**Background**

Brass band and theatre players want a long-pattern B-flat cornet with three piston valves that can also be played in A without a second instrument. We will make 500 a year. It is held by the valves in the left hand and fingered with the right, for hours at a time. Inside it meets wet breath, outside sweat and knocks.

**Goals**

- B-flat at A = 440 Hz, with room to tune. The valves lower the pitch by two, one and three semitones.
- Goes into A by one quick movement that stops by itself.
- Light, even valves: 1.5 to 3 N at the finger over the whole stroke, and a stroke of 17 mm at most.
- Buttons 22 to 27 mm apart.
- Water can be let out without taking the instrument apart.
- The player cleans valves and slides without tools, and notices at once if a valve goes back the wrong way round.

**Constraints**

- Fits a case 450 x 150 x 200 mm inside, without mouthpiece.
- Mass up to 1.3 kg.
- Takes the standard cornet mouthpiece shank: taper 1:20 on diameter, tip 8.65 mm, entering 25 mm.
- Survives 50 N across the mouthpiece end or the bell, 50 N on a button, and a 100 N yank against the stop for A.
- Factory cost under 700 dollars, tooling spread over three years.
- Our works turns, mills, grinds, hones, cuts and presses sheet, spins, draws and bends tube, engraves, brazes, solders, buffs and plates. The benders take parallel tube only, down to a centre-line radius of 1.5 diameters. Suppliers offer investment and sand castings, forgings, mouldings, springs, fasteners, leather, felt, cork and shell.

---

**1. How much tube, and what loads it**

Low B-flat is 116.5 Hz, so the sounding length is 345 / (2 x 116.5) = 1.48 m. Mouthpiece and open end supply part of it; I draw about 1,300 mm of tube with the slides home. At 1,350 mm I estimate that a deep mouthpiece may play 20 to 40 cents flat, with nothing left to push in.

A 50 N knock on the rim, at x = 236 mm from the middle valve, is held by stays at the outer valves, 49 mm apart. The front one takes 50 x 260.5 / 49 = 266 N. That governs the stays and what they stand on.

**2. Five runs instead of three**

A three-run wrap with bends of 20 and 40 mm radius needs runs of (1,300 - 189) / 3 = 370 mm, about 417 mm overall with the bow. Even if the bell's run is lengthened to fill the case, the front crook stands only some 23 mm behind the rim, and a 40 mm pull for A would run it into the flare. Such a wrap also leaves one large slide for both tuning and A, so every change to A loses the tuning.

I fold the tube once more: forward to the main slide, back to a rear slide, forward into valve 3, across to valve 1, then back round the bow and out. The lengths are 209 + 63 + 156 + 80 + 87, about 140 through elbow, valves and outlet, then 293 + 270 mm. The main slide tunes; the rear one changes to A.

The way widens from an 8.5 mm throat to 10.4 mm at the main slide and 11.6 mm in the valve slides. The bell grows from 11.6 mm.

**3. Valves at 24.5 mm pitch**

Casings are 20 mm outside and 17.5 mm in bore. The 23 mm top caps leave 1.5 mm between them.

A spring below the piston saves a slotted barrel per valve. But at full stroke only 10 mm is left under the piston, and the spring chosen below is still 13 mm long at its full working force, so the casings would grow; it would also stand in the water. I put it above, in a slotted barrel, so the valve lifts out as one unit.

The stroke is 15 mm. Air ways of 11 mm keep 1.1 mm of wall between them; at 11.6 mm that falls to 0.5 mm.

The spring is 0.6 mm stainless wire, 13 working coils, 0.099 N/mm, 50.3 mm free and 28 mm fitted. It pushes 2.20 N at the top and 3.68 N at the bottom. The moving parts weigh an estimated 0.69 N, which helps the finger: 1.51 to 2.99 N. Twelve coils and 48 mm would miss the aim by 0.05 N at each end.

**4. A valve that seats one way**

The guide has a wide lug (5.4 mm) and a narrow bent key (3.4 mm). The casing's only notch is 3.5 mm wide. Put in backward, the wide lug bridges the notch and the valve doesn't lock. One, two or three dots underneath name the casing.

**5. Bends too tight for the benders**

- *Pistons.* Brazed liners would mean 4,500 tiny bends a year. I cast shell and ways in one, in CC754S brass, then grind, nickel-plate and lap to 0.03 mm clearance.
- *Elbows at the valves.* Radii of 10 to 16 mm on 13.5 mm tube: investment cast, 1.1 mm walls.
- *Valve crooks.* Radius 9 mm on 12.6 mm tube: two pressed halves, brazed. All three slides share 18 mm leg centres, so one press form serves them. The cost aim decides this.
- *Large crooks.* 12 mm tube at 20 and 19 mm radius: bent.

**6. A bell in three pieces**

A tapered tube can't be bent here, and a hand-hammered bell would strain the cost aim. Bow and stem are two pressed halves in 0.5 mm C260 brass; the last 40 mm is a spun flare. Butt welding boils off zinc and leaves pores, so the halves lap in a scarf and the flare has a 2 mm spigot, all silver-brazed.

**7. Slides that run and stop**

Legs are ground nickel silver with 0.04 mm play in brass sleeves; grease seals and holds them. The rear slide pulls 40 mm, adding 80 mm of path. A shoulder on its lower leg then meets the lip of a knurled nut, with 13.4 mm of that leg still guided. Unscrew the nut and the slide comes out.

**8. Water, hands and finish**

Sprung keys stand on the main and third crooks, where I expect most of the water. Turned pieces are mostly free-cutting C360; brass tube and sheet are C260. The outside is silver-plated against sweat, with bores and running faces masked.

**Making**

- Turned: casings, balusters, barrels, caps, stems, buttons, receiver, ferrules, stays. Caps are knurled on the solid bar, before hollowing.
- Drawn tube: leadpipe, sleeves, legs, large crooks.
- Sheet: bell, valve crooks, guides, feet.
- Investment cast: pistons, elbows, water-key levers, saddles and nipples.
- Coiled to drawing by a supplier: springs.
- Bought: shell button inlays, cork and felt sheet.

**Assembly**

1. Braze casings, spacers, knuckles and second-slide sleeves in a jig. The block sees only soft solder afterwards.
2. Solder on the balusters; hone the bores.
3. Braze crooks with their fittings, and stays with their feet.
4. Solder on sleeves, tubes, leadpipe and receiver. Ream the leg seats now, before the flare blocks the reamer.
5. Braze the bell, buff its seams, roll the rim over its wire, solder it on.
6. Solder each slide's legs while they stand in their sleeves, so that they run parallel. The stop nut goes over its leg first; between the leg's shoulder and the ferrule it can't be added later.
7. Buff and plate.
8. Solder each barrel to its piston in a jig that lines up its slots with the ports. Build and oil the valves; fit keys, corks, felts and inlays; grease the slides; test for leaks and play.

**Check against the brief**

- *Pitch:* to be tested, and room to tune with it. Each millimetre that the main slide's home position lies further back takes 2 mm from a sounding length of 1,480 mm and gains 2.3 cents. It lies 25 mm behind the place that 1,350 mm of tube would give it: 40 / 2.3 = 17 mm for the flattest mouthpiece and 8 mm as room to tune. That gains 25 x 2.3 = 58 cents, so a deep mouthpiece should play 18 to 38 cents sharp with the slides home, and the main slide comes out 8 to 16 mm to tune it.
- *Valve intervals:* to be tested. The loops are about 173, 86 and 279 mm. Scaled on the bare tube they should be 159, 77 and 246; on the sounding length 181, 88 and 280. The third may play low alone, and no slide can shorten it; if it does, the third sleeves must be made shorter. In combinations, which run sharp, its length helps.
- *Change to A:* stop met at 40 mm; pitch to be tested, 91 to 103 cents by the same two lengths. If the sounding length proves right, a semitone needs 1,480 x 0.0595 / 2 = 44 mm, and the shoulder on the leg must move 4 mm.
- *Finger force:* to be tested. By calculation it is 2.20 - 0.69 = 1.51 N at the top and 3.68 - 0.69 = 2.99 N at the bottom. That leaves 0.01 N at each end, less than friction or the wire's tolerance may take, so I settle coils and free length on the first springs. The length shifts both ends alike; only more coils bring them closer together.
- *Stroke:* met, 15 mm. *Button spacing:* met, 24.5 mm.
- *Water:* to be tested. Two keys drain the main and third crooks; the other three have none, and playing must show whether their water can be tilted on to a key. A crook that keeps its water needs a key of its own.
- *Cleaning without tools:* met; caps and stop nut are knurled.
- *Valve the wrong way round:* met. A piston in the wrong casing is told only by its dots.
- *Case:* met, 406 x 135 x 179 mm. *Mass:* met, 1.18 kg.
- *Mouthpiece:* met; the socket is 1:20 from 9.9 mm and 28 mm deep, so the shank enters (9.9 - 8.65) x 20 = 25 mm.
- *50 N on the bell:* to be tested. The stem takes 50 x 206 / 188 mm³ = 55 MPa, against about 100 for annealed brass, and the baluster solder 266 x 27.5 / (π x 9.6² x 5) = 5 MPa. Denting under the stays' feet, and the twist that a sideways knock puts into the valve block, aren't worked out and still must be.
- *50 N on the mouthpiece end:* to be tested. The receiver's spigot takes 50 x 81.5 / 51 mm³ = 80 MPa, its 25 mm solder lap about 3 MPa. The leadpipe's rear stay and side brace share up to 50 x 157 / 49 = 160 N, and both are thin. The front pair takes up to 50 x 108 / 49 = 110 N and stands where the leadpipe is the main slide's sleeve, with a 0.4 mm wall; a dent there would bind the slide. The bending of these stays and braces, and the load that dents the pipe, have to be calculated before their sizes are released.
- *50 N on a button:* met. It goes through felt into the cap, which bears on the baluster at 50 / 17 mm² = 3 MPa, against the same 100 for brass.
- *100 N yank:* the stop collar's solder takes 100 / (π x 13.5 x 1.4) = 1.7 MPa in a pull in line with the lower leg. Only that leg meets the stop, so a yank at the crook's middle adds 100 x 29 = 2,900 Nmm. What this does to the solder and the legs is to be worked out; a skewed yank is to be tested.
- *Cost:* not costed; the 700 dollars stay open until it is, with tooling spread over 3 x 500 instruments. Shared valve pieces, one crook form and cast pistons serve it.

design.py (build123d, millimetres) builds the pieces and their assembly, and ends with product, the parts list, where each made piece names the folder of its shop programs. Its other words: bodies: what moves as one, the first standing still; joins: how the copies of a body hold; joints: a tree, each at 0 in the pose drawn; holds_by: the pair that keeps a setting, or hand, or load; stops: copies that meet at the end of a range; springs: their two ends; order: each copy with the way it comes from, and how far; show: about six seconds of the product at work; stands: false if it is held, hung or bolted down; comes_out: pulls right out; yearly: how many are made in a year; spec: the ratings, loads, sizes and flows of such a product; turn: leaves its place by turning. Part 1 of 2:

FILE: design.py
"""Long-model B-flat cornet with three piston valves. Valve 2 stands on the z axis; the bell points to +x."""
from itertools import pairwise
from math import ceil, cos, hypot, pi, radians, sin, sqrt, tan
from types import SimpleNamespace as Sizes

from build123d import *


# Tubing
BORE = 11.6
WALL = 0.5
TUBE_D = 13.5
PIPE_D = 12  # leadpipe and large crooks
SLEEVE_BORE = 12.6
SLIDE_PLAY, LEG_TIP = 0.04, 0.1  # a leg's play in its sleeve, and its lead-in
LEG_D = SLEEVE_BORE - SLIDE_PLAY
SOLDER_GAP, BUTT_GAP = 0.05, 0.15  # round a seat, and between the ends of two tubes in a ferrule
LAP, END_GAP = 8, 1  # a knuckle's spigot in its sleeve, and the room beyond a spigot or leg
FINE, THREAD_STOP = 0.5, 1  # pitch of the cap, stem and stop threads, and their run-out before a shoulder
KNURL = Sizes(pitch=1.4, helix=30, depth=0.13)  # on buttons, caps and the stop nut

# Valves; heights are above the tips of the bottom caps
VALVE_PITCH = 24.5
VALVE_X = {1: -VALVE_PITCH, 2: 0, 3: VALVE_PITCH}
STROKE = 15
LOW_Z = 40
MID_Z = LOW_Z + STROKE / 2
SPAN, LEAN = 18, 20  # leg centres of the valve slides; slides 1 and 3 lean
RISE, SHIFT = SPAN * cos(radians(LEAN)), SPAN * sin(radians(LEAN))
PORTS = {  # bearing and height of the two through ports and the two loop ports
    1: Sizes(mid=(0, MID_Z), low=(115, LOW_Z), upper=(210, LOW_Z + RISE), lower=(235, LOW_Z)),
    2: Sizes(mid=(180, MID_Z), low=(0, LOW_Z), upper=(270, LOW_Z + SPAN), lower=(270, LOW_Z)),
    3: Sizes(mid=(270, MID_Z), low=(180, LOW_Z), upper=(0, LOW_Z + RISE), lower=(35, LOW_Z)),
}
CASING_D, CASING_BORE, CASING_TOP = 20, 17.5, 95
BALUSTER_D, BALUSTER_BORE, BALUSTER_Z = 21.5, 19.2, 90
CASING_SPIGOT = BALUSTER_BORE - SOLDER_GAP  # the casing's top, over which the baluster is soldered
BOTTOM_THREAD, BOTTOM_SEAT, BOTTOM_CAP_D, VENT_D = 19.5, 9.5, 21.5, 3
TOP_THREAD, TOP_SEAT, TOP_CAP_D, COLLAR_TOP = 21.5, 128, 23, 137
CAP_DEPTH, RELIEF, NECK_L = 4.5, 1.1, 3.4
PISTON_PLAY, NICKEL = 0.03, 0.03  # the play and the plate that are left after lapping
PISTON_D, PISTON_Z, PISTON_TOP = CASING_BORE - PISTON_PLAY - 2 * NICKEL, 30, 83
PISTON_WALL, PISTON_VENT, SPIGOT_L, NOSE, NOSE_L = 1.1, 8, 5, 1.2, 2
DOT_D, DOT_DEPTH, DOT_R, DOT_STEP = 1, 0.2, 5.6, 25
PASSAGE_D = 11  # a little under the bore, to leave a castable wall between the ways
WAYS = {  # how far the middle of each way lies off the piston's axis, and over the line between its ports
    1: [(1, -2.9), (2.2, -1.1), (2, -0.2)],
    2: [(0, -1.3), (2.5, 0.3), (1.7, 2)],
    3: [(2.1, -1.7), (2.8, -0.1), (2.1, 1.5)],
}
BARREL_D, BARREL_BORE, BARREL_TOP, BARREL_THREAD, BARREL_TAP = 14, 11.5, 127.5, 12, 5.5
GUIDE_Z, GUIDE_T, GUIDE_D, GUIDE_R, GUIDE_BEND = CASING_TOP, 1, 11.3, BALUSTER_BORE / 2 - 0.1, 0.8
KEY_W, WIDE_LUG, LUG_PLAY, LUG_RELIEF, NOTCH_DEPTH = 3.4, 5.4, 0.1, 2.5, 2.5
LUGS, KEY_X = {0: KEY_W, 180: WIDE_LUG}, GUIDE_R - 0.15  # the narrow lug is bent down into a key, whose back lies at KEY_X
SLOT_Z, SLOT_TOP = 89, 115
PLUG_Z, FLANGE_T, CORK_T, FELT_T, PAD_D = 124, 1.5, 2, 1.5, 12.5
FLANGE_FLATS = 13  # for a spanner
SPRING = Sizes(wire=0.6, d=10.2, coils=13, free=50.3, fitted=PLUG_Z - GUIDE_Z - GUIDE_T)
STEM_D, STEM_PLAY, STEM_THREAD, STUD_L, STEM_TOP = 5.5, 0.7, 3, 4, COLLAR_TOP + STROKE + FELT_T
BUTTON_D, BUTTON_SKIRT, BUTTON_FLOOR, PEARL_D = 15.5, 3, 4.2, 12.5
SPACER_Z = 76

# Leadpipe, large slides and the tubes between them
FRONT_Y, LEAD_Z, MIDDLE_Z, LOWER_Z = -25, 123.5, 83.5, 25.5
MAIN_X, REAR_X, LEAD_X, RECEIVER_X = 68.5, -71.5, -51, -132.5
MAIN_BEND, REAR_BEND = (LEAD_Z - MIDDLE_Z) / 2, 19
RECEIVER_NECK, RECEIVER_D = 10.4, 11.2  # outside, behind its beads and at the leadpipe
RECEIVER_LAP, RECEIVER_SPIGOT = 25, 10.6
LEAD_BORE, LEAD_LEG_BORE, LEAD_SLEEVE = 9.4, 10.4, 11.2  # the way widens from the throat to these bores at the receiver's end and at the leg, more steeply in the leadpipe
SHANK_D, SHANK_TAPER, SHANK_DEPTH = 9.9, 1 / 20, 28  # socket for the standard cornet mouthpiece shank
THROAT_D = SHANK_D - SHANK_TAPER * SHANK_DEPTH
FERRULE_L, LARGE_FERRULE_D, SMALL_FERRULE_D = 8, 14.5, 13.7
CROOK_BORE, TUNING_BORE, TUNING_LEG_L = 11, 11.1, 55
A_PULL, STOP_THREAD, STOP_LIP, STOP_SEAT, STOP_END, STOP_NUT_D = 40, 15, 0.8, 4.6, 1.6, 17.5
STOP_BACK = STOP_SEAT + 2.2
STOP_FLOOR = STOP_SEAT + 0.8  # the lower tube ends here in the stop collar, behind its thread
STOCKING_L = TUNING_LEG_L - A_PULL - STOP_LIP
RING_L, JOINT_BEAD, MOUTH_BEAD = 2.4, 0.2, 0.45
INLET = Sizes(lead=0.5, bend=14, angle=75)
INLET.second = (MID_Z - LOWER_Z - INLET.bend * (1 - cos(radians(INLET.angle)))) / sin(radians(INLET.angle))
INLET_X = VALVE_PITCH - INLET.bend * sin(radians(INLET.angle)) - INLET.second * cos(radians(INLET.angle))

# Valve slides
FIRST_Y, FIRST_JOINT, FIRST_MOUTH = -5, 15.5, 62  # joints and mouths are measured from the valve's axis
SECOND_MOUTH = 22
THIRD_JOINT, THIRD_MOUTH = 13, 116.5
CROOK_D, SEAM_D = BORE + 2 * WALL, 0.1  # and what the seams of a pressed crook add to it
VALVE_LEG_L = {1: 36.5, 2: 10.5, 3: 60}

# Bell
BELL_Y, BELL_Z, BELL_X, FLARE_X = 25, 120, -33, 197
BOW_X, BOW_BEND, TAIL_JOINT, BELL_FOOT_X = -162, 33, 25, 30
BOW_BORES = [BORE, 12, 12.9, 13.1, 14, 17]  # at the tail, at both ends of each bend, and at BELL_X
TAIL_LAP, TAIL_SOCKET, TAIL_COLLAR = 10, 12.8, 15
BELL_TAPER, BELL_CONE = 2, 135  # half angle and length of the straight part
BELL_ARCS = [(1200, 3), (170, 11), (68, 24), (55, 26)]  # radius and angle
RIM_WIRE, RIM_CURL = 2.5, 260
SEAM_STEP = WALL + SOLDER_GAP  # how far the inner piece of a brazed lap lies under the outside
FLARE_LAP, FLARE_RAMP = 2, 1.2  # the flare's spigot in the stem, and the run-out of its step

ELBOW_BORE, SPIGOT_D = 11.3, SLEEVE_BORE - SOLDER_GAP
# Knuckles: turn, bend radius, offset of the tube from the valve's axis, reach to the joint
FIRST_UPPER = (PORTS[1].upper[0] - 180, 10, -FIRST_Y, FIRST_JOINT)
FIRST_LOWER = (PORTS[1].lower[0] - 180, 10, SHIFT - FIRST_Y, FIRST_JOINT)
THIRD_LOWER = (PORTS[3].lower[0], 10, SHIFT, THIRD_JOINT)
OUTLET = (180 - PORTS[1].low[0], 16, BELL_Y, TAIL_JOINT, TAIL_LAP)

# Braces, stays and their feet
FOOT_T, ROD_D, SOCKET_D, SOCKET_DEPTH = 0.5, 3.6, 6, 2.5
SHORT_SOCKET, LONG_SOCKET, SEAT_R = 7.5, 12.5, TUBE_D / 2 + FOOT_T
BRACE_X, FIRST_STAY_X, THIRD_STAY_X, TUBE_STAY_X = -31, -62, 94, -52
SMALL_FOOT, BRACE_FOOT, LONG_FOOT = (14, 9.5), (20, 13.5), (42, 13)  # length and width
CURVED = Sizes(d=4, x=45, run=8, bend=16, angle=45, tail=20, ends=[(1, (0, 1))])
SIDE = Sizes(d=3, bearing=30, z=96, bend=11, ends=[(0, (-1, 0))])
BRACE_TIP, SCOOP_R = 0.7, 12.5
STAY_D, STAY_HORN = 4.2, 0.6
BELL_STAY_D = 6  # each bell stay stands between a shield and a foot
KNOB_D, KNOB_L, KNOB_SEAT, FIRST_KNOB, SECOND_KNOB = 8, 10, CROOK_D / 2, 55, 50  # the last two are angles
LYRE = Sizes(x=124, side=8, boss=2, cope=1, height=18, z=2, hole=4.2, thread=3, shank=10.5, head=9)
LYRE.y = (TUBE_D + LYRE.side) / 2 - LYRE.cope

# Water keys, drawn about the centre of the crook's bend
MAIN_KEY = Sizes(bend=MAIN_BEND, tube=PIPE_D, drain=-51, lip=3.8, angle=-11, height=5.5, foot=14,
                 tip=(29.5, 18.5), belly=0.9, legs=((106, 11.5), (84, 4.5)), opens=19.3)
THIRD_KEY = Sizes(bend=SPAN / 2, tube=CROOK_D, drain=-52, lip=1.8, angle=-8, height=6.5, foot=10,
                  tip=(12.5, 20.5), belly=2, legs=((117, 11.5), (87, 4.5)), opens=19.9)
DRAIN_D, SEAT_D, NIPPLE_D, CUP_D, CUP_L, CAST_T = 3.4, 4, 6, 10.2, 2.5, 1.1  # the seat's narrow land beds into the cork
KEY_CORK_D, KEY_CORK_T, CORK_SQUEEZE = 8, 3, 0.4
PIVOT_D, PIVOT_THREAD, PIVOT_PITCH, PIVOT_HOLE, PIVOT_HEAD, HEAD_GAP = 2.5, 2, 0.4, 2.6, 4, 0.2
HUB_D, BOSS_D, FORK, POST_T, POST_W = 4.6, 6.5, 11.6, 2.8, 3
YOKE_Z, YOKE_DROP, SHELF_X = 0.1, 4.2, 5.2  # the yoke's underside over the crook, its top under the pivot, its reach
HUB_L, PIVOT_SLOT, PIVOT_SLOT_Z = FORK - 0.4, 0.6, 0.8
PIVOT_SHOULDER = HEAD_GAP + POST_T + FORK
KEY_SPRING = Sizes(wire=1.2, r=3.3, pitch=1.22, turns=3, z=-5.05, preload=19)

ON_X, ON_Y = (0, 90, 0), (-90, 0, 0)  # rotations that lay z along x and along y
BASE = (Align.CENTER, Align.CENTER, Align.MIN)


def radial(r, angle, z=0):
    return Vector(r * cos(radians(angle)), r * sin(radians(angle)), z)


def outline(*points, plane=Plane.XZ):
    """A face through the points, anticlockwise; a third number bows out the edge that leads to that point."""
    with BuildSketch(plane) as face:
        with BuildLine():
            for a, b in zip(points, points[1:] + points[:1]):
                SagittaArc(a[:2], b[:2], -b[2]) if len(b) > 2 else Line(a[:2], b[:2])
        make_face()
    return face.sketch


def turned(*points):
    """A round piece about z, from its half section in (radius, z)."""
    with BuildPart() as piece:
        revolve(outline(*points), Axis.Z)
    return piece.part


def neck(d, seat, length, depth=0.35):
    """Half section of a fine male thread from its shoulder: relief, crest, lead-in. A negative length runs down."""
    r, way = d / 2, 1 if length > 0 else -1
    points = [(r - depth, seat), (r - depth, seat + THREAD_STOP * way), (r, seat + (THREAD_STOP + depth) * way),
              (r, seat + length - depth * way), (r - depth, seat + length)]
    return points[::way]


def knurled(blank, d, low, high):
    """Crossed V grooves round z, between those heights."""
    side, length = KNURL.depth * sqrt(2), (high - low) / cos(radians(KNURL.helix))
    with BuildPart() as piece:
        add(blank)
        for hand in (1, -1):
            with Locations((0, 0, (low + high) / 2)), PolarLocations(d / 2, round(pi * d / KNURL.pitch)), Locations(Rot(hand * KNURL.helix, 0, 0)):
                Box(side, side, length, rotation=(0, 0, 45), mode=Mode.SUBTRACT)
    return piece.part


def drilled_hole(d, depth):
    """Down from the origin, ending in a drill's cone."""
    return turned((0, -depth - d / 2 * tan(radians(31))), (d / 2, -depth), (d / 2, 0), (0, 0))


def tube_along(path, d, bore=0):
    with BuildPart() as piece:
        with BuildSketch(Plane(path @ 0, z_dir=path % 0)):
            Circle(d / 2)
            if bore:
                Circle(bore / 2, mode=Mode.SUBTRACT)
        sweep(path=path)
    return piece.part


def seat(r, z, way=(0, 1, 0)):
    """A tube of radius r that crosses the z axis at that height."""
    return Sizes(r=r, plane=Plane((0, 0, z), z_dir=way))


def coped(blank, *seats):
    """The blank, notched to sit on those tubes."""
    with BuildPart() as piece:
        add(blank)
        for tube in seats:
            with Locations(tube.plane):
                Cylinder(tube.r, 40, mode=Mode.SUBTRACT)
    return piece.part


# ---- Valves

def make_casing(valve):
    r, bore, spigot = CASING_D / 2, CASING_BORE / 2, CASING_SPIGOT / 2
    with BuildPart() as casing:
        add(turned((bore, BOTTOM_SEAT - NECK_L), *neck(BOTTOM_THREAD, BOTTOM_SEAT, -NECK_L), (r + 0.5, BOTTOM_SEAT),
                   (r + 0.5, BOTTOM_SEAT + 1), (r, BOTTOM_SEAT + 1.6), (r, BALUSTER_Z), (spigot, BALUSTER_Z), (spigot, CASING_TOP),
                   (bore, CASING_TOP)))
        for bearing, z in vars(PORTS[valve]).values():
            with Locations(Plane((0, 0, z), z_dir=radial(1, bearing))):
                Cylinder(BORE / 2, CASING_D, align=BASE, mode=Mode.SUBTRACT)
        with Locations((r, 0, CASING_TOP - NOTCH_DEPTH)):  # one notch, which only the guide's key can enter
            Box(r, KEY_W + LUG_PLAY, r, align=BASE, mode=Mode.SUBTRACT)
    return casing.part


def make_baluster():
    r, bore = BALUSTER_D / 2, BALUSTER_BORE / 2
    return turned((bore, BALUSTER_Z), (CASING_D / 2 + 0.4, BALUSTER_Z), (r, BALUSTER_Z + 4, 0.1), (r, TOP_SEAT - 1.3),
                  (r + 0.25, TOP_SEAT - 1), (r + 0.25, TOP_SEAT), *neck(TOP_THREAD, TOP_SEAT, NECK_L), (bore, TOP_SEAT + NECK_L))


def passages(valve, d):
    """The piston's three ways, as rings through the port centres: straight on, then out of and into the loop."""
    ports, rings = PORTS[valve], []
    ends = (ports.mid, ports.low, 0), (ports.low, ports.lower, STROKE), (ports.mid, ports.upper, STROKE)
    for (a, b, lift), (swing, dip) in zip(ends, WAYS[valve]):
        p, q = (radial(PISTON_D / 2, bearing, z + lift) for bearing, z in (a, b))
        half = (p + q) / 2
        inward = swing / max(hypot(half.X, half.Y), swing + 1)
        arc = Edge.make_three_point_arc(p, (half.X * inward, half.Y * inward, half.Z + dip), q)
        away = (arc.arc_center - arc @ 0.5).normalized()
        rings.append(Solid.make_torus(arc.radius, d / 2, Plane(arc.arc_center, away, arc.normal())))
    return rings


def piston_room(valve):
    """The hollow round the three liners, open at both ends."""
    r, low, high = PISTON_D / 2 - PISTON_WALL, PISTON_Z + PISTON_WALL, PISTON_TOP - PISTON_WALL
    with BuildPart() as room:
        add(turned((0, low), (r - NOSE * 0.6, low), (r, low + NOSE_L * 0.6), (r, high), (0, high)))
        add(passages(valve, PASSAGE_D + 2 * PISTON_WALL), mode=Mode.SUBTRACT)
        for z in (PISTON_Z - 4, PISTON_TOP - PISTON_WALL):
            with Locations((0, 0, z)):
                Cylinder(PISTON_VENT / 2, 4 + PISTON_WALL + SPIGOT_L * (z > PISTON_Z), align=BASE)
    return room.part


def piston_blank(stock=0):
    r, spigot, low = PISTON_D / 2 + stock, (BARREL_BORE - SOLDER_GAP) / 2 + stock, PISTON_Z - stock
    return turned((0, low), (r - NOSE - stock * NOSE / NOSE_L, low), (r, PISTON_Z + NOSE_L), (r, PISTON_TOP + stock), (spigot, PISTON_TOP + stock),
                  (spigot, PISTON_TOP + SPIGOT_L), (0, PISTON_TOP + SPIGOT_L))


def dots(valve):
    """One, two or three under the piston tell which casing it is lapped to."""
    return [radial(DOT_R, DOT_STEP * k, PISTON_Z) for k in range(valve)]


def make_piston(valve):
    with BuildPart() as piston:  # liners this tight can't be bent, so they are cast with the shell instead of brazed in
        add(piston_blank())
        add(piston_room(valve), mode=Mode.SUBTRACT)
        add(passages(valve, PASSAGE_D), mode=Mode.SUBTRACT)
        with Locations(*dots(valve)):
            Cylinder(DOT_D / 2, DOT_DEPTH, align=BASE, mode=Mode.SUBTRACT)
    return piston.part


def make_barrel():
    r, bore, tapped = BARREL_D / 2, BARREL_BORE / 2, BARREL_TOP - BARREL_TAP
    with BuildPart() as barrel:
        add(turned((bore, PISTON_TOP), (r, PISTON_TOP), (r, BARREL_TOP), (BARREL_THREAD / 2, BARREL_TOP),
                   (BARREL_THREAD / 2, tapped), (bore, tapped)))
        for bearing, width in LUGS.items():
            with BuildSketch(Plane((0, 0, (SLOT_Z + SLOT_TOP) / 2), (0, 0, 1), radial(1, bearing))):
                SlotOverall(SLOT_TOP - SLOT_Z, width + LUG_PLAY)
            extrude(amount=BARREL_D, mode=Mode.SUBTRACT)
    return barrel.part


def guide_plate(reach, stock=0):
    """The disc with its wide lug, and its narrow lug out to that reach."""
    with BuildSketch() as plate:
        Rectangle(GUIDE_R, WIDE_LUG + 2 * stock, align=(Align.MAX, Align.CENTER))
        Circle(GUIDE_R, mode=Mode.INTERSECT)
        Circle(GUIDE_D / 2)
        Rectangle(reach, KEY_W + 2 * stock, align=(Align.MIN, Align.CENTER))
    return plate.sketch


def lug_root(width):
    """How far out a lug's flanks enter the barrel's slot."""
    return sqrt(BARREL_BORE ** 2 - width ** 2) / 2


def make_guide():
    """The wide lug lies on the casing's top and is too wide for the notch; the key stands in it. So a piston seats one way only."""
    inner, root = KEY_X - GUIDE_T, KEY_X - GUIDE_T - GUIDE_BEND
    with BuildPart() as guide:
        extrude(guide_plate(root), GUIDE_T)
        with BuildSketch(Plane.XZ):
            with BuildLine():
                FilletPolyline((root - 1, 0), (inner, 0), (inner, -NOTCH_DEPTH), radius=GUIDE_BEND)
                FilletPolyline((root - 1, GUIDE_T), (KEY_X, GUIDE_T), (KEY_X, -NOTCH_DEPTH), radius=GUIDE_BEND + GUIDE_T)
                Line((root - 1, 0), (root - 1, GUIDE_T))
                Line((inner, -NOTCH_DEPTH), (KEY_X, -NOTCH_DEPTH))
            make_face()
        extrude(amount=KEY_W / 2, both=True)
        for bearing, width in LUGS.items():  # the cutter that sizes the flanks runs out into the disc
            with Locations(radial(lug_root(width), bearing)), GridLocations(0, width + LUG_RELIEF, 1, 2):
                Cylinder(LUG_RELIEF / 2, 2 * GUIDE_T, mode=Mode.SUBTRACT)
    return guide.part


def make_washer(d, bore, length):
    with BuildPart() as washer:
        Cylinder(d / 2, length, align=BASE)
        if bore:
            Hole(bore / 2)
    return washer.part


def make_stem():
    flange = BARREL_TOP + FLANGE_T
    with BuildPart() as stem:  # the flange's two flats draw it tight in the barrel, and hold it while the button goes on
        add(turned((0, PLUG_Z), *neck(BARREL_THREAD, BARREL_TOP, PLUG_Z - BARREL_TOP), (BARREL_D / 2, BARREL_TOP),
                   (BARREL_D / 2, flange), (STEM_D / 2, flange), (STEM_D / 2, STEM_TOP),
                   *neck(STEM_THREAD, STEM_TOP, STUD_L), (0, STEM_TOP + STUD_L)))
        with Locations((0, 0, BARREL_TOP)), GridLocations(0, FLANGE_FLATS + BARREL_D, 1, 2):
            Box(BARREL_D, BARREL_D, FLANGE_T, align=BASE, mode=Mode.SUBTRACT)
    return stem.part


def button_blank():
    r, skirt, floor = BUTTON_D / 2, STEM_TOP - BUTTON_SKIRT, STEM_TOP + BUTTON_FLOOR
    recess, bezel, hole = PAD_D / 2 + 0.25, PEARL_D / 2 + 0.05, STEM_THREAD / 2
    return turned((recess, skirt), (r - 0.5, skirt), (r - 0.2, skirt + 0.3), (r - 0.2, skirt + 1.6), (r, skirt + 1.9),
                  (r, floor - 1), (bezel + 0.3, floor + 0.8, 0.2), (bezel, floor + 0.8), (bezel, floor), (hole, floor),
                  (hole, STEM_TOP), (recess, STEM_TOP))


def make_button():
    return knurled(button_blank(), BUTTON_D, STEM_TOP - BUTTON_SKIRT + 2, STEM_TOP + BUTTON_FLOOR - 1.1)


def make_pearl():
    return turned((0, 0), (PEARL_D / 2, 0), (PEARL_D / 2, 0.9), (PEARL_D / 2 - 1, 1.4), (0, 0.9, -0.12))


def top_cap_blank():
    r, thread, hole, floor = TOP_CAP_D / 2, TOP_THREAD / 2, (STEM_D + STEM_PLAY) / 2, TOP_SEAT + CAP_DEPTH
    return turned((thread, TOP_SEAT), (r - 0.3, TOP_SEAT), (r, TOP_SEAT + 0.3), (r, floor + 0.6), (r - 0.8, floor + 1.4),
                  (5.8, floor + 2), (5.5, COLLAR_TOP - 0.5), (5, COLLAR_TOP), (hole, COLLAR_TOP), (hole, floor), (thread, floor))


def make_top_cap():
    return knurled(top_cap_blank(), TOP_CAP_D, TOP_SEAT + 1, TOP_SEAT + CAP_DEPTH + 0.4)

def bottom_cap_blank():
    r, thread, floor = BOTTOM_CAP_D / 2, BOTTOM_THREAD / 2, BOTTOM_SEAT - CAP_DEPTH
    return turned((VENT_D / 2, 0), (3.2, 0), (3.5, 0.3), (3.5, 2.4), (4.5, 2.6), (4.8, 3.3), (r - 0.6, floor - 1),
                  (r, floor - 0.4), (r, BOTTOM_SEAT - 0.3), (r - 0.3, BOTTOM_SEAT), (thread, BOTTOM_SEAT),
                  (thread, floor), (VENT_D / 2, floor))


def make_bottom_cap():
    return knurled(bottom_cap_blank(), BOTTOM_CAP_D, BOTTOM_SEAT - CAP_DEPTH - 0.2, BOTTOM_SEAT - 1)

# ---- Knuckles

def make_link_knuckle():
    return coped(Pos(0, 0, 5) * make_washer(TUBE_D, BORE, VALVE_PITCH - 10), seat(CASING_D / 2, 0), seat(CASING_D / 2, VALVE_PITCH))


def make_straight_knuckle():
    r, spigot, tip = TUBE_D / 2, SPIGOT_D / 2, THIRD_JOINT + LAP
    return coped(turned((BORE / 2, 5), (r, 5), (r, THIRD_JOINT), (spigot, THIRD_JOINT), (spigot, tip), (BORE / 2, tip)), seat(CASING_D / 2, 0))


def knuckle_path(turn, bend, offset, reach, lap=LAP):
    """Leaves the casing radially and turns until it heads along +x."""
    start = (offset - bend * (1 - cos(radians(turn)))) / sin(radians(turn))
    with BuildLine() as path:
        stub = Line(radial(5, turn), radial(start, turn))
        arc = JernArc(stub @ 1, stub % 1, bend, -turn)
        Line(arc @ 1, (reach + lap, offset))
    return path.wire()


def inlet_path():
    """From the lower tube up and in to the third casing, whose axis is z."""
    with BuildLine() as path:
        lead = Line((INLET_X - VALVE_PITCH - INLET.lead - LAP, FRONT_Y, LOWER_Z), (INLET_X - VALVE_PITCH, FRONT_Y, LOWER_Z))
        slope = Vector(cos(radians(INLET.angle)), 0, sin(radians(INLET.angle)))
        rise = TangentArc(lead @ 1, lead @ 1 + (lead % 1 + slope) * INLET.bend * tan(radians(INLET.angle / 2)), tangent=lead % 1)
        turn = TangentArc(rise @ 1, (0, FRONT_Y + INLET.second, MID_Z), tangent=slope)
        Line(turn @ 1, (0, -5, MID_Z))
    return path.wire()


def free_end(path, end):
    """The plane at that end of the path; z points out of the tube."""
    return Plane(path @ end, z_dir=path % end * (1 if end else -1))


def elbow_blank(path):
    with BuildPart() as elbow:  # too tight for the tube bender, so cast round a core
        add(tube_along(path, TUBE_D, ELBOW_BORE))
        Cylinder(CASING_D / 2, 2 * CASING_TOP, mode=Mode.SUBTRACT)
    return elbow.part


def make_elbow(path, end=1):
    with BuildPart() as elbow:
        add(elbow_blank(path))
        with BuildSketch(free_end(path, end)):  # the spigot that its sleeve is soldered over
            Circle(TUBE_D / 2 + 1)
            Circle(SPIGOT_D / 2, mode=Mode.SUBTRACT)
        extrude(amount=-LAP, mode=Mode.SUBTRACT)
    return elbow.part


def tail_collar(path, bore):
    return free_end(path, 1) * turned((bore / 2, -TAIL_LAP - 2), (TUBE_D / 2, -TAIL_LAP - 2), (TAIL_COLLAR / 2, -TAIL_LAP),
                                      (TAIL_COLLAR / 2, 0), (bore / 2, 0))


def make_outlet_knuckle():
    path = knuckle_path(*OUTLET)
    with BuildPart() as knuckle:  # its socket takes the bell's tail
        add([elbow_blank(path), tail_collar(path, ELBOW_BORE)])
        add(free_end(path, 1) * drilled_hole(TAIL_SOCKET, TAIL_LAP + BUTT_GAP), mode=Mode.SUBTRACT)
    return knuckle.part


# ---- Tubes and slides; a sleeve's mouth is at z = 0 and its slide pulls toward +z

def make_sleeve(sleeve):
    """Opened only as deep as a leg or spigot reaches from each end; between them it keeps the bore of the air way."""
    with BuildPart() as tube:
        with Locations((0, 0, -sleeve.length)):
            add(make_washer(TUBE_D, sleeve.bore, sleeve.length))
            if sleeve.back:
                add(drilled_hole(SLEEVE_BORE, sleeve.back), rotation=(180, 0, 0), mode=Mode.SUBTRACT)
        add(drilled_hole(SLEEVE_BORE, sleeve.front), mode=Mode.SUBTRACT)
    return tube.part


def make_second_sleeve():
    return coped(make_sleeve(SECOND_SLEEVE), seat(CASING_D / 2, -SECOND_MOUTH))


def lead_taper():
    """The leadpipe's bore in (radius, z), from the receiver's end to the leg."""
    return [(LEAD_BORE / 2, LEAD_X - MAIN_X + RECEIVER_LAP + END_GAP), (LEAD_LEG_BORE / 2, -TUNING_LEG_L - END_GAP)]


def make_leadpipe():
    r, socket, sleeve, back = PIPE_D / 2, RECEIVER_SPIGOT / 2, LEAD_SLEEVE / 2, LEAD_X - MAIN_X
    small, large = lead_taper()
    return turned((socket, back), (r, back), (r, 0), (sleeve, 0), (sleeve, large[1]), large, small, (socket, small[1]))


def make_receiver():
    bead, r, spigot, joint = SHANK_D / 2 + 1.3, RECEIVER_D / 2, (RECEIVER_SPIGOT - SOLDER_GAP) / 2, LEAD_X - RECEIVER_X
    end = joint + RECEIVER_LAP
    return turned((SHANK_D / 2, 0), (bead - 0.8, 0), (bead, 2, 0.25), (bead - 0.2, 6, 0.3), (bead + 0.1, 6.5), (bead - 0.2, 7),
                  (bead - 0.1, 9.5), (bead - 0.1, 11.5, 0.4), (RECEIVER_NECK / 2, 12.7), (r, joint - 2), (r + 0.4, joint - 1.5),
                  (r + 0.4, joint, 0.3), (spigot, joint), (spigot, end), (LEAD_BORE / 2, end), (THROAT_D / 2, SHANK_DEPTH))


def make_ring(tube, bead):
    bore, r = (tube + SOLDER_GAP) / 2, tube / 2 + 0.3
    return turned((bore, -RING_L), (r, -RING_L), (r, 0, bead), (bore, 0))


def make_ferrule(tube, d):
    bore, r = (tube + SOLDER_GAP) / 2, d / 2
    return turned((bore, 0), (r, 0), (r, 1, 0.2), (r, FERRULE_L - 1), (r, FERRULE_L, 0.2), (bore, FERRULE_L))


def make_stepped_ferrule():
    with BuildPart() as ferrule:  # one half is opened for a plain leg
        add(make_ferrule(PIPE_D, LARGE_FERRULE_D))
        Cylinder((LEG_D + SOLDER_GAP) / 2, FERRULE_L / 2, align=BASE, mode=Mode.SUBTRACT)
    return ferrule.part


def make_plain_leg(length, bore=BORE):
    r = LEG_D / 2
    return turned((bore / 2, -length), (r - LEG_TIP, -length), (r, 0.5 - length), (r, FERRULE_L / 2), (bore / 2, FERRULE_L / 2))


def make_tuning_leg(sleeve, bore, stocking=TUNING_LEG_L):
    """Runs in its sleeve over the length of the stocking; the rest has the crook's diameter."""
    r, end, step = (sleeve - SLIDE_PLAY) / 2, -TUNING_LEG_L, stocking - TUNING_LEG_L
    return turned((bore / 2, end), (r - LEG_TIP, end), (r, end + 0.5), (r, step), (PIPE_D / 2, step),
                  (PIPE_D / 2, FERRULE_L / 2), (bore / 2, FERRULE_L / 2))


def make_stop_collar():
    """Its socket is soldered over the lower tube's end; under the thread it carries the sleeve's bore on."""
    socket, bore, r = (TUBE_D + SOLDER_GAP) / 2, SLEEVE_BORE / 2, STOP_THREAD / 2
    return turned((socket, -STOP_BACK), (r - 0.3, -STOP_BACK), (r + 0.3, -STOP_SEAT, 0.3),
                  *neck(STOP_THREAD, -STOP_SEAT, STOP_SEAT - STOP_END), (bore, -STOP_END), (bore, -STOP_FLOOR), (socket, -STOP_FLOOR))


def stop_nut_blank():
    r, thread, lip = STOP_NUT_D / 2, STOP_THREAD / 2, PIPE_D / 2 + 0.05  # the lip stops the leg's stocking
    return turned((thread, -STOP_SEAT), (r - 0.6, -STOP_SEAT), (r - 0.6, -2.8), (r, -2.4), (r, -0.3), (r - 0.3, 0), (lip, 0),
                  (lip, -STOP_LIP), (thread, -STOP_LIP))


def make_stop_nut():
    return knurled(stop_nut_blank(), STOP_NUT_D, -2.3, -0.4)


def crook_path(span, bend, lead=FERRULE_L / 2 - BUTT_GAP):
    """A U in the xy plane whose bends begin at x = FERRULE_L."""
    with BuildLine() as path:
        lower = Line((FERRULE_L - lead, -span / 2), (FERRULE_L, -span / 2))
        arc = JernArc(lower @ 1, (1, 0), bend, 90 if span > 2 * bend else 180)
        if span > 2 * bend:
            back = PolarLine(arc @ 1, span - 2 * bend, 90)
            arc = JernArc(back @ 1, (0, 1), bend, 90)
        PolarLine(arc @ 1, lead, 180)
    return path.wire()


def make_crook(span, bend, d, bore, key=None):
    with BuildPart() as crook:
        add(tube_along(crook_path(span, bend), d, bore))
        if key:
            with Locations(Pos(FERRULE_L, 0) * on_crook(key, key.drain)):
                Cylinder(DRAIN_D / 2, 3, mode=Mode.SUBTRACT)
    return crook.part


def make_crook_half(keep=Keep.TOP, key=None):
    with BuildPart() as half:  # too tight for the tube bender, so two pressed shells
        add(make_crook(SPAN, SPAN / 2, CROOK_D, BORE, key))
        split(bisect_by=Plane.XY, keep=keep)
    return half.part


# ---- Bell

def bell_radius(x):
    """Outside radius of the straight part."""
    return BOW_BORES[-1] / 2 + WALL + (x - BELL_X) * tan(radians(BELL_TAPER))


def bell_line(depth, rolled=True):
    """The meridian of stem and flare in (radius, length from their seam), at that depth under the outside."""
    with BuildLine() as line:
        edge = PolarLine((bell_radius(BELL_X) - depth, BELL_X - FLARE_X), BELL_CONE, 90 - BELL_TAPER)
        for radius, angle in BELL_ARCS:
            edge = JernArc(edge @ 1, edge % 1, radius + depth, -angle)
        if rolled:
            JernArc(edge @ 1, edge % 1, RIM_WIRE / 2 + depth, -RIM_CURL)
        else:
            PolarLine(edge @ 1, radians(RIM_CURL) * (RIM_WIRE + WALL) / 2, direction=edge % 1)
    return line.wire()


def bow_path(past=0):
    """From the tail to the stem, in the xy plane; the bell's axis is x."""
    with BuildLine() as path:
        FilletPolyline((VALVE_X[1] - TAIL_JOINT + past, LOW_Z - BELL_Z), (BOW_X, LOW_Z - BELL_Z), (BOW_X, 0), (BELL_X, 0), radius=BOW_BEND)
    return path.wire()


def bow_body(depth, past=0):
    """Tail, bow and stem as a solid that widens all the way, at that depth under the outside and so far past both ends."""
    line = bell_line(depth, rolled=False)
    with BuildPart() as stem:
        with BuildSketch(Plane((FLARE_X, 0), (0, 1, 0), (0, 0, -1))):
            with BuildLine():
                Spline(line.positions([k / 60 for k in range(61)]))
                Polyline(line @ 1, (0, (line @ 1).Y), (0, (line @ 0).Y), line @ 0)
            make_face()
        revolve(axis=Axis.X)
        split(bisect_by=Plane.YZ.offset(FLARE_X + past), keep=Keep.BOTTOM)
    with BuildPart() as body:
        for edge, (a, b) in zip(bow_path(past).order_edges(), pairwise(BOW_BORES)):
            for t in (0, 1) if edge.geom_type == GeomType.LINE else [k / 8 for k in range(9)]:
                with BuildSketch(Plane(edge @ t, (0, 0, -1), edge % t)):
                    Circle((a + (b - a) * t) / 2 + WALL - depth)
            loft()
        add(stem.part)
    return body.part


def bow_shadow(depth, past=0):
    """The bow's outline at that depth under the outside, drawn straight out past its far side."""
    with BuildPart() as shadow:
        extrude(section(bow_body(depth, past), Plane.XY, mode=Mode.PRIVATE), BOW_BEND, (0, 0, -1))
    return shadow.part


def make_bow(near):
    with BuildPart() as half:  # a tapered tube can't be bent here, so two pressed shells with brazed seams
        add(bow_body(0))
        add(bow_body(WALL), mode=Mode.SUBTRACT)
        if near:  # its edges lap over the far half's in a scarf, flush inside and outside
            add(bow_shadow(WALL), mode=Mode.SUBTRACT)
        else:
            add(bow_shadow(SEAM_STEP), mode=Mode.INTERSECT)
    return half.part


def bell_point(depth, z):
    """The meridian's (radius, z) at that depth under the outside."""
    return bell_line(depth, rolled=False).intersect(Plane.XZ.offset(-z))[0].X, z


def spigot_inside():
    """From the tip of the flare's spigot to where its step runs out."""
    return [bell_point(SEAM_STEP + WALL, -FLARE_LAP), bell_point(SEAM_STEP + WALL, 0), bell_point(WALL, FLARE_RAMP)]


def make_bell(rolled=True):
    outside, inside = bell_line(0, rolled), bell_line(WALL, rolled)
    with BuildPart() as bell:  # the flare is spun apart and brazed to the stem
        with BuildSketch(Plane.XZ):
            with BuildLine():
                add([outside, inside])
                Line(outside @ 0, inside @ 0)
                Line(outside @ 1, inside @ 1)
            make_face()
        revolve(axis=Axis.Z)
        split(bisect_by=Plane.XY)
        # Its spigot lies inside the stem's mouth
        add(turned(bell_point(WALL / 2, 0), bell_point(WALL / 2, FLARE_RAMP), *spigot_inside()[::-1], bell_point(SEAM_STEP, -FLARE_LAP),
                   bell_point(SEAM_STEP, 0)))
    return bell.part


def rim_centre():
    return bell_line(0).edges().sort_by(SortBy.LENGTH)[0].arc_center


def make_rim_wire():
    with BuildPart() as wire:
        with Locations((0, 0, rim_centre().Y)):
            Torus(rim_centre().X, RIM_WIRE / 2)
    return wire.part


# ---- Braces, stays and feet

def diamond(length, width):
    with BuildSketch() as shape:
        Polygon((length / 2, 0), (0, width / 2), (-length / 2, 0), (0, -width / 2), align=None)
        fillet(shape.vertices(), 0.8)
    return shape.sketch


def shield():
    return outline((3.1, -7), (3.1, 7), (-12.5, 9), (-19.5, 2, -1.4), (-19.5, -2, 1.5), (-12.5, -9, -1.4), plane=Plane.XY)


def former(r, taper=0):
    """The tube under a foot: along x, of radius r at the origin."""
    grow = 30 * tan(radians(taper))
    return Rot(*ON_X) * turned((0, -30), (r - grow, -30), (r + grow, 30), (0, 30))


def make_foot(shape, r, taper=0):
    with BuildPart() as foot:
        add(former(r + FOOT_T, taper))
        add(former(r, taper), mode=Mode.SUBTRACT)
        extrude(shape, 2 * r, dir=(0, 0, 1), mode=Mode.INTERSECT)
    return foot.part


def stay(length, first, second, way=(0, 1, 0), d=STAY_D):
    """A stay between seats of those radii: the first runs along y, the second along way."""
    return Sizes(length=length, d=d, seats=[seat(first, -first), seat(second, length + second, way)])


def stay_blank(stay):
    r, waist, length = stay.d / 2, 1.8, stay.length
    bead = min(length - stay.d + 3, 4.4)
    z = (length - bead) / 2
    beaded = [(r, 0.2), (waist, z), (waist, z + bead, bead / 5), (r, length - 0.2)] if bead > 1.2 else []
    return turned((0, -STAY_HORN), (r, -STAY_HORN), *beaded, (r, length + STAY_HORN), (0, length + STAY_HORN))


def make_stay(stay):
    return coped(stay_blank(stay), *stay.seats)


def make_socket(length):
    r, bore = SOCKET_D / 2, (ROD_D + 2 * SOLDER_GAP) / 2
    return coped(turned((0, -0.7), (r, -0.7), (r, 0.5), (2.3, length - 2.4, -0.15), (2.35, length, 0.35), (bore, length),
                        (bore, length - SOCKET_DEPTH), (0, length - SOCKET_DEPTH)), seat(SEAT_R, -SEAT_R))


def make_knob():
    return coped(turned((0, -0.8), (3, -0.8), (3, 0.6), (2.2, 1.5), (2.2, 2.2), (2.9, 3), (KNOB_D / 2, KNOB_L - 4, 0.33),
                        (0, KNOB_L, 1.15)), seat(KNOB_SEAT, -KNOB_SEAT))


def curved_path():
    """An S in the xy plane, from the middle tube (whose axis is x) to the third slide's sleeve."""
    start = SEAT_R + CURVED.d / 2
    drop = hypot(FRONT_Y, MIDDLE_Z - LOW_Z - RISE) - 2 * start
    knee = CURVED.bend * tan(radians(CURVED.angle / 2))
    first = CURVED.run / 2 + knee
    second = first + drop / tan(radians(CURVED.angle))
    with BuildLine() as path:
        FilletPolyline((-CURVED.run / 2, start), (first, start), (second, start + drop),
                       (second + knee + CURVED.tail, start + drop), radius=CURVED.bend)
    return path.wire()


def scoops(path, d, *ends):
    """Centres of the hollow cuts that thin a brace's ends to a tip; each end is (0 or 1, the way to its seat)."""
    return [path @ end + Vector(seat) * (d / 2 - BRACE_TIP - SCOOP_R) for end, seat in ends]


def make_brace(path, d, ends):
    with BuildPart() as brace:
        add(tube_along(path, d))
        with Locations(*scoops(path, d, *ends)):
            Cylinder(SCOOP_R, 2 * d, mode=Mode.SUBTRACT)
    return brace.part


def side_pipe():
    """Where the leadpipe crosses a side brace's plane."""
    return Vector(-FRONT_Y - (BALUSTER_D + SIDE.d) / 2 * sin(radians(SIDE.bearing)), LEAD_Z)


def side_path():
    """Up the baluster's side and over to the leadpipe, in the xy plane with y up."""
    with BuildLine() as path:
        FilletPolyline((0, SIDE.z), (0, LEAD_Z), side_pipe() - (PIPE_D / 2 - STAY_HORN, 0), radius=SIDE.bend)
    return path.wire()


def make_side_brace():
    with BuildPart() as brace:
        add(make_brace(side_path(), SIDE.d, SIDE.ends))
        with Locations(side_pipe()):
            Cylinder(PIPE_D / 2, 2 * SIDE.d, mode=Mode.SUBTRACT)
    return brace.part


def make_lyre_socket():
    with BuildPart() as socket:
        with BuildSketch():
            with Locations((0, LYRE.boss / 2)):  # a thicker wall for the thread
                RectangleRounded(LYRE.side, LYRE.side + LYRE.boss, 1)
            Rectangle(LYRE.hole, LYRE.hole, mode=Mode.SUBTRACT)
        extrude(amount=LYRE.height / 2, both=True)
        Cylinder(LYRE.thread / 2, LYRE.side, rotation=ON_Y, align=BASE, mode=Mode.SUBTRACT)
        with Locations((0, -LYRE.y, -LYRE.z)):
            Cylinder(TUBE_D / 2, 2 * LYRE.side, rotation=ON_X, mode=Mode.SUBTRACT)
    return socket.part


def make_lyre_screw():
    """Clamps a lyre's square stem; with no lyre in, its tip is run up against the socket's far wall."""
    r, z = LYRE.head / 2, LYRE.shank
    return turned((0, 0), *neck(LYRE.thread, z, -z), (2.2, z), (2.2, z + 1.5), (r - 0.4, z + 2), (r, z + 2.4), (r, z + 4.6),
                  (r - 0.4, z + 5), (0, z + 5))


# ---- Water keys

def on_crook(key, angle, height=0):
    """A place over the crook's crest: z points out of the bend, x along it."""
    return Plane(radial(key.bend + key.tube / 2 + height, angle), radial(1, angle + 90), radial(1, angle)).location


def crook_under(key, angle, more=0):
    """The solid crook with its film of solder, seen from that place on its crest, and so much thicker in radius."""
    crook = tube_along(crook_path(2 * key.bend, key.bend), key.tube + 2 * (SOLDER_GAP + more))
    return on_crook(key, angle).inverse() * Pos(-FERRULE_L, 0) * crook


def key_foot(key, angle, length, width):
    with BuildPart() as foot:
        add(crook_under(key, angle, CAST_T))
        extrude(diamond(length, width), key.tube / 2, both=True, mode=Mode.INTERSECT)
    return foot.part


def make_nipple(key, drilled=True):
    with BuildPart() as nipple:
        add(key_foot(key, key.drain, key.foot, 9.5))
        with Locations((0, 0, -2)):
            Cone(NIPPLE_D / 2, SEAT_D / 2, key.lip + 2, align=BASE)
        if drilled:
            Hole(DRAIN_D / 2, key.tube)
        add(crook_under(key, key.drain), mode=Mode.SUBTRACT)
    return nipple.part


def make_saddle(key, drilled=True):
    with BuildPart() as saddle:
        add(key_foot(key, key.angle, key.foot, 12))
        with BuildSketch(Plane.XZ.offset(FORK / 2)):
            with Locations((0, key.height)):
                Circle(BOSS_D / 2)
                Rectangle(POST_W, key.height - YOKE_Z, align=(Align.CENTER, Align.MAX))
        post = extrude(amount=POST_T)
        mirror(post, Plane.XZ)
        with Locations((-POST_W / 2, 0, YOKE_Z)):  # the yoke carries the posts, and its flat shelf is the seat of the spring's leg
            Box(POST_W / 2 + SHELF_X, FORK, key.height - YOKE_DROP - YOKE_Z, align=(Align.MIN, Align.CENTER, Align.MIN))
        add(crook_under(key, key.angle), mode=Mode.SUBTRACT)
        if drilled:
            with Locations(Location((0, 0, key.height), ON_Y)):
                Hole(PIVOT_THREAD / 2, FORK)
                Cylinder(PIVOT_HOLE / 2, FORK, rotation=(180, 0, 0), align=BASE, mode=Mode.SUBTRACT)
    return saddle.part


def pivot_of(key):
    return on_crook(key, key.angle, key.height).position


def cork_height(key):
    """Of the cup's floor over the crook."""
    return key.lip - CORK_SQUEEZE + KEY_CORK_T


def make_lever(key, drilled=True):
    pivot, tip, floor = pivot_of(key), Vector(key.tip), cork_height(key)
    cup = Plane(on_crook(key, key.drain, floor))
    heel, toe, root = (cup.from_local_coords((x, 0, z)) for x, z in ((-2, 0.8), (-1.5, 1.8), (4.6, 0.2)))
    under = tip + (tip.normalized() * -1.2)
    with BuildPart() as lever:
        with BuildSketch():
            with BuildLine():
                ThreePointArc(toe, pivot + (5, 0), tip)
                Line(tip, under)
                SagittaArc(under, pivot + (2, 1), key.belly)
                Line(pivot + (2, 1), pivot + (-0.5, -1))
                SagittaArc(pivot + (-0.5, -1), root, key.belly / 2)
                Polyline(root, heel, toe)
            make_face()
        extrude(amount=4, both=True)
        low, high, end = pivot.Y - 4.5, pivot.Y + 9, tip.Y + 0.5  # the blade is cut back beside the spring, and widens to a finger paddle
        extrude(outline((-40, -1.2), (low - 2, -1.2), (low, 0), (high, 0), (high + 2, -2.5), (end - 3, -3), (end - 3, 3, 2.9), (high, 2.5),
                        (-40, 2.5), plane=Plane.YZ), 40, (1, 0, 0), mode=Mode.INTERSECT)
        with Locations(pivot):
            Cylinder(HUB_D / 2, HUB_L)
            if drilled:
                Hole(PIVOT_HOLE / 2, FORK)
        with Locations(on_crook(key, key.drain, floor + CAST_T - CUP_L)):
            Cylinder(CUP_D / 2, CUP_L, align=BASE)
            Cylinder(KEY_CORK_D / 2, CUP_L - CAST_T, align=BASE, mode=Mode.SUBTRACT)
    return lever.part

def key_spring_path(key):
    """About the pivot: from the leg on the saddle's shelf, round the hub, to the leg under the lever's tail."""
    (up, long), (down, short) = key.legs
    turns = KEY_SPRING.turns + (180 + up - down) / 360
    coil = Rot(0, 0, down + 90) * Edge.make_helix(KEY_SPRING.pitch, KEY_SPRING.pitch * turns, KEY_SPRING.r, (0, 0, KEY_SPRING.z))
    return Wire([Edge.make_line(coil @ 0 + radial(short, down), coil @ 0), coil, Edge.make_line(coil @ 1, coil @ 1 + radial(long, up))])

def make_key_spring(key):
    path, r = key_spring_path(key), KEY_SPRING.wire / 2
    first, coil, last = path.edges()
    with BuildPart() as spring:
        with Locations((0, 0, KEY_SPRING.z - r)):
            add(make_washer(2 * (KEY_SPRING.r + r), 2 * (KEY_SPRING.r - r), (coil @ 1).Z - KEY_SPRING.z + 2 * r))
        add([tube_along(leg, 2 * r - 0.02) for leg in (first, last)])
    return spring.part


def make_pivot_screw():
    """Its shoulder locks against the tapped post, so the fork isn't drawn shut on the lever."""
    r = PIVOT_D / 2  # its head is on the far side
    with BuildPart() as screw:
        add(turned((0, -PIVOT_SHOULDER - POST_T), *neck(PIVOT_THREAD, -PIVOT_SHOULDER, -POST_T, 0.25), (r, -PIVOT_SHOULDER), (r, 0),
                   (PIVOT_HEAD / 2, 0), (PIVOT_HEAD / 2, 1.2), (PIVOT_HEAD / 2 - 0.3, 1.5), (0, 1.5)))
        with Locations((0, 0, PIVOT_SLOT_Z)):
            Box(PIVOT_HEAD + 1, PIVOT_SLOT, 1, align=BASE, mode=Mode.SUBTRACT)
    return screw.part


# ---- Places

def slide(upper, lower, pull, out):
    """A slide between two tubes, whose mouths lie so far out: x is the pull, y points to the upper leg."""
    upper, lower, pull = Vector(upper), Vector(lower), Vector(pull)
    place = Plane((upper + lower) / 2 + pull * out, pull, pull.cross(upper - lower)).location
    span = (upper - lower).length
    return Sizes(upper=upper, lower=lower, pull=pull, span=span, place=place,
                 mouths=[place * Pos(0, side * span / 2) * Rot(*ON_X) for side in (1, -1)])


def toward(start, end, out=0, along=(1, 0, 0)):
    """A place so far from start on the way to end; z points to end."""
    way = (Vector(end) - Vector(start)).normalized()
    return Plane(Vector(start) + way * out, along, way).location


def across(a, b, x, out=0):
    """The two places, facing each other, on the line at x between two tubes along x."""
    a, b = Vector(x, a.Y, a.Z), Vector(x, b.Y, b.Z)
    return [toward(a, b, out), toward(b, a, out)]


MAIN = slide((0, FRONT_Y, LEAD_Z), (0, FRONT_Y, MIDDLE_Z), (1, 0, 0), MAIN_X)
REAR = slide((0, FRONT_Y, MIDDLE_Z), (0, FRONT_Y, LOWER_Z), (-1, 0, 0), -REAR_X)
FIRST = slide((VALVE_X[1], FIRST_Y, LOW_Z + RISE), (VALVE_X[1], FIRST_Y - SHIFT, LOW_Z), (-1, 0, 0), FIRST_MOUTH)
SECOND = slide((0, 0, LOW_Z + SPAN), (0, 0, LOW_Z), (0, -1, 0), SECOND_MOUTH)
THIRD = slide((VALVE_X[3], 0, LOW_Z + RISE), (VALVE_X[3], SHIFT, LOW_Z), (1, 0, 0), THIRD_MOUTH)
MAIN_KEY.place = MAIN.place * Pos(FERRULE_L, 0)
THIRD_KEY.place = THIRD.place * Pos(FERRULE_L, 0)
KEYS = (MAIN_KEY, THIRD_KEY)
LYRE.at = Vector(LYRE.x, LYRE.y, THIRD.upper.Z + LYRE.z)

LEG_ROOM, LAP_ROOM = TUNING_LEG_L + END_GAP, LAP + END_GAP
FIRST_SLEEVE = Sizes(length=FIRST_MOUTH - FIRST_JOINT, bore=BORE, front=VALVE_LEG_L[1] + END_GAP, back=LAP_ROOM)
SECOND_SLEEVE = Sizes(length=SECOND_MOUTH - 5, bore=BORE, front=VALVE_LEG_L[2] + END_GAP, back=0)
THIRD_SLEEVE = Sizes(length=THIRD_MOUTH - THIRD_JOINT, bore=BORE, front=VALVE_LEG_L[3] + END_GAP, back=LAP_ROOM)
MIDDLE_TUBE = Sizes(length=MAIN_X - REAR_X, bore=TUNING_BORE, front=LEG_ROOM, back=LEG_ROOM)
LOWER_TUBE = Sizes(length=INLET_X - INLET.lead - REAR_X - STOP_FLOOR, bore=TUNING_BORE, front=LEG_ROOM - STOP_FLOOR, back=LAP_ROOM)
SHIELD_R, CASING_SEAT, PIPE_SEAT = (d / 2 + FOOT_T for d in (BALUSTER_D, CASING_D, PIPE_D))
SPACER = stay(VALVE_PITCH - CASING_D, CASING_D / 2, CASING_D / 2, d=6)
SLIDE_STAY = stay(SPAN - 2 * SEAT_R, SEAT_R, SEAT_R)
TUBE_STAY = stay(hypot(FIRST.lower.Y - FRONT_Y, LOW_Z - LOWER_Z) - 2 * SEAT_R, SEAT_R, SEAT_R)
PIPE_STAY = stay(-FRONT_Y - SHIELD_R - PIPE_SEAT, SHIELD_R, PIPE_SEAT, (1, 0, 0))
MIDDLE_STAY = stay(-FRONT_Y - CASING_SEAT - SEAT_R, CASING_SEAT, SEAT_R, (1, 0, 0))
BOW_STAY, BELL_STAY = (stay(BELL_Y - SHIELD_R - r, SHIELD_R, ceil(4 * r) / 4, (1, 0, -tan(radians(BELL_TAPER))), BELL_STAY_D)
                       for r in (bell_radius(VALVE_X[v]) + FOOT_T for v in (1, 3)))
MAIN_ROD, REAR_ROD = (s.span - 2 * (SEAT_R + socket - SOCKET_DEPTH + 0.5) for s, socket in ((MAIN, SHORT_SOCKET), (REAR, LONG_SOCKET)))

if __name__ == "__main__":
    UP, FLIP, TURN = (0, 0, 1), Rot(180, 0, 0), Rot(0, 0, 90)
    valves = [Pos(x, 0, 0) for x in VALVE_X.values()]
    backward = Rot(0, 0, 180)
    valve_mouths, middle_mouths = FIRST.mouths + SECOND.mouths + THIRD.mouths, [MAIN.mouths[1], REAR.mouths[0]]
    bow_place, bell_place = Pos(0, BELL_Y, BELL_Z) * Rot(90, 0, 0), Pos(FLARE_X, BELL_Y, BELL_Z) * Rot(*ON_X)
    main_brace = across(MAIN.upper, MAIN.lower, MAIN_X + FERRULE_L / 2, SEAT_R)
    rear_brace = across(REAR.upper, REAR.lower, REAR_X - FERRULE_L / 2, SEAT_R)
    fixed_brace = across(REAR.upper, REAR.lower, BRACE_X, SEAT_R)
    stay_lines = [(FIRST.upper, FIRST.lower, FIRST_STAY_X), (THIRD.upper, THIRD.lower, THIRD_STAY_X), (FIRST.lower, REAR.lower, TUBE_STAY_X)]
    to_leadpipe = [toward((VALVE_X[v], 0, LEAD_Z), (VALVE_X[v], FRONT_Y, LEAD_Z), along=UP) for v in (1, 3)]
    to_middle = toward((0, 0, MIDDLE_Z), MAIN.lower, along=UP)
    to_bell = [toward((VALVE_X[v], 0, BELL_Z), (VALVE_X[v], BELL_Y, BELL_Z), along=UP) for v in (1, 3)]
    on_bell = [toward((x, BELL_Y, BELL_Z), (x, 0, BELL_Z)) for x in (VALVE_X[1], BELL_FOOT_X)]
    on_shield = Pos(0, 0, SHIELD_R) * TURN
    curved = across(MAIN.lower, THIRD.upper, CURVED.x)[0]
    side_r = (BALUSTER_D + SIDE.d) / 2
    pivots = [key.place * Pos(pivot_of(key)) for key in KEYS]
    lyre = Pos(LYRE.at)

    baluster, barrel, guide, stem, button, pearl = make_baluster(), make_barrel(), make_guide(), make_stem(), make_button(), make_pearl()
    top_cap, bottom_cap, spacer, knob, half = make_top_cap(), make_bottom_cap(), make_stay(SPACER), make_knob(), make_crook_half()
    spring = make_washer(SPRING.d, SPRING.d - 2 * SPRING.wire, SPRING.fitted)
    cork, felt = make_washer(PAD_D, STEM_D, CORK_T), make_washer(PAD_D, STEM_D, FELT_T)
    link, joint_ring, mouth_ring = make_link_knuckle(), make_ring(TUBE_D, JOINT_BEAD), make_ring(TUBE_D, MOUTH_BEAD)
    small_foot, long_foot = make_foot(diamond(*SMALL_FOOT), TUBE_D / 2), make_foot(diamond(*LONG_FOOT), TUBE_D / 2)
    large_ferrule, small_ferrule = make_ferrule(PIPE_D, LARGE_FERRULE_D), make_ferrule(CROOK_D + SEAM_D, SMALL_FERRULE_D)
    side_brace = Rot(0, 0, -90) * Rot(90, 0, 0) * make_side_brace()
    short_socket, long_socket = make_socket(SHORT_SOCKET), make_socket(LONG_SOCKET)

    assembly = Compound(children=[
        valves[0] * make_casing(1),  # First casing-1
        valves[1] * make_casing(2),  # Second casing-1
        valves[2] * make_casing(3),  # Third casing-1
        *[v * baluster for v in valves],  # Baluster
        *[Pos(0, 0, SPACER_Z) * Plane(v.position, (0, 1, 0), (1, 0, 0)).offset(CASING_D / 2).location * spacer for v in valves[:2]],  # Spacer
        *[Plane((VALVE_X[v], 0, z), (0, 1, 0), (1, 0, 0)).location * link for v, z in ((1, MID_Z), (2, LOW_Z))],  # Link knuckle
        Pos(VALVE_X[1], 0, FIRST.upper.Z) * backward * make_elbow(knuckle_path(*FIRST_UPPER)),  # First upper knuckle-1
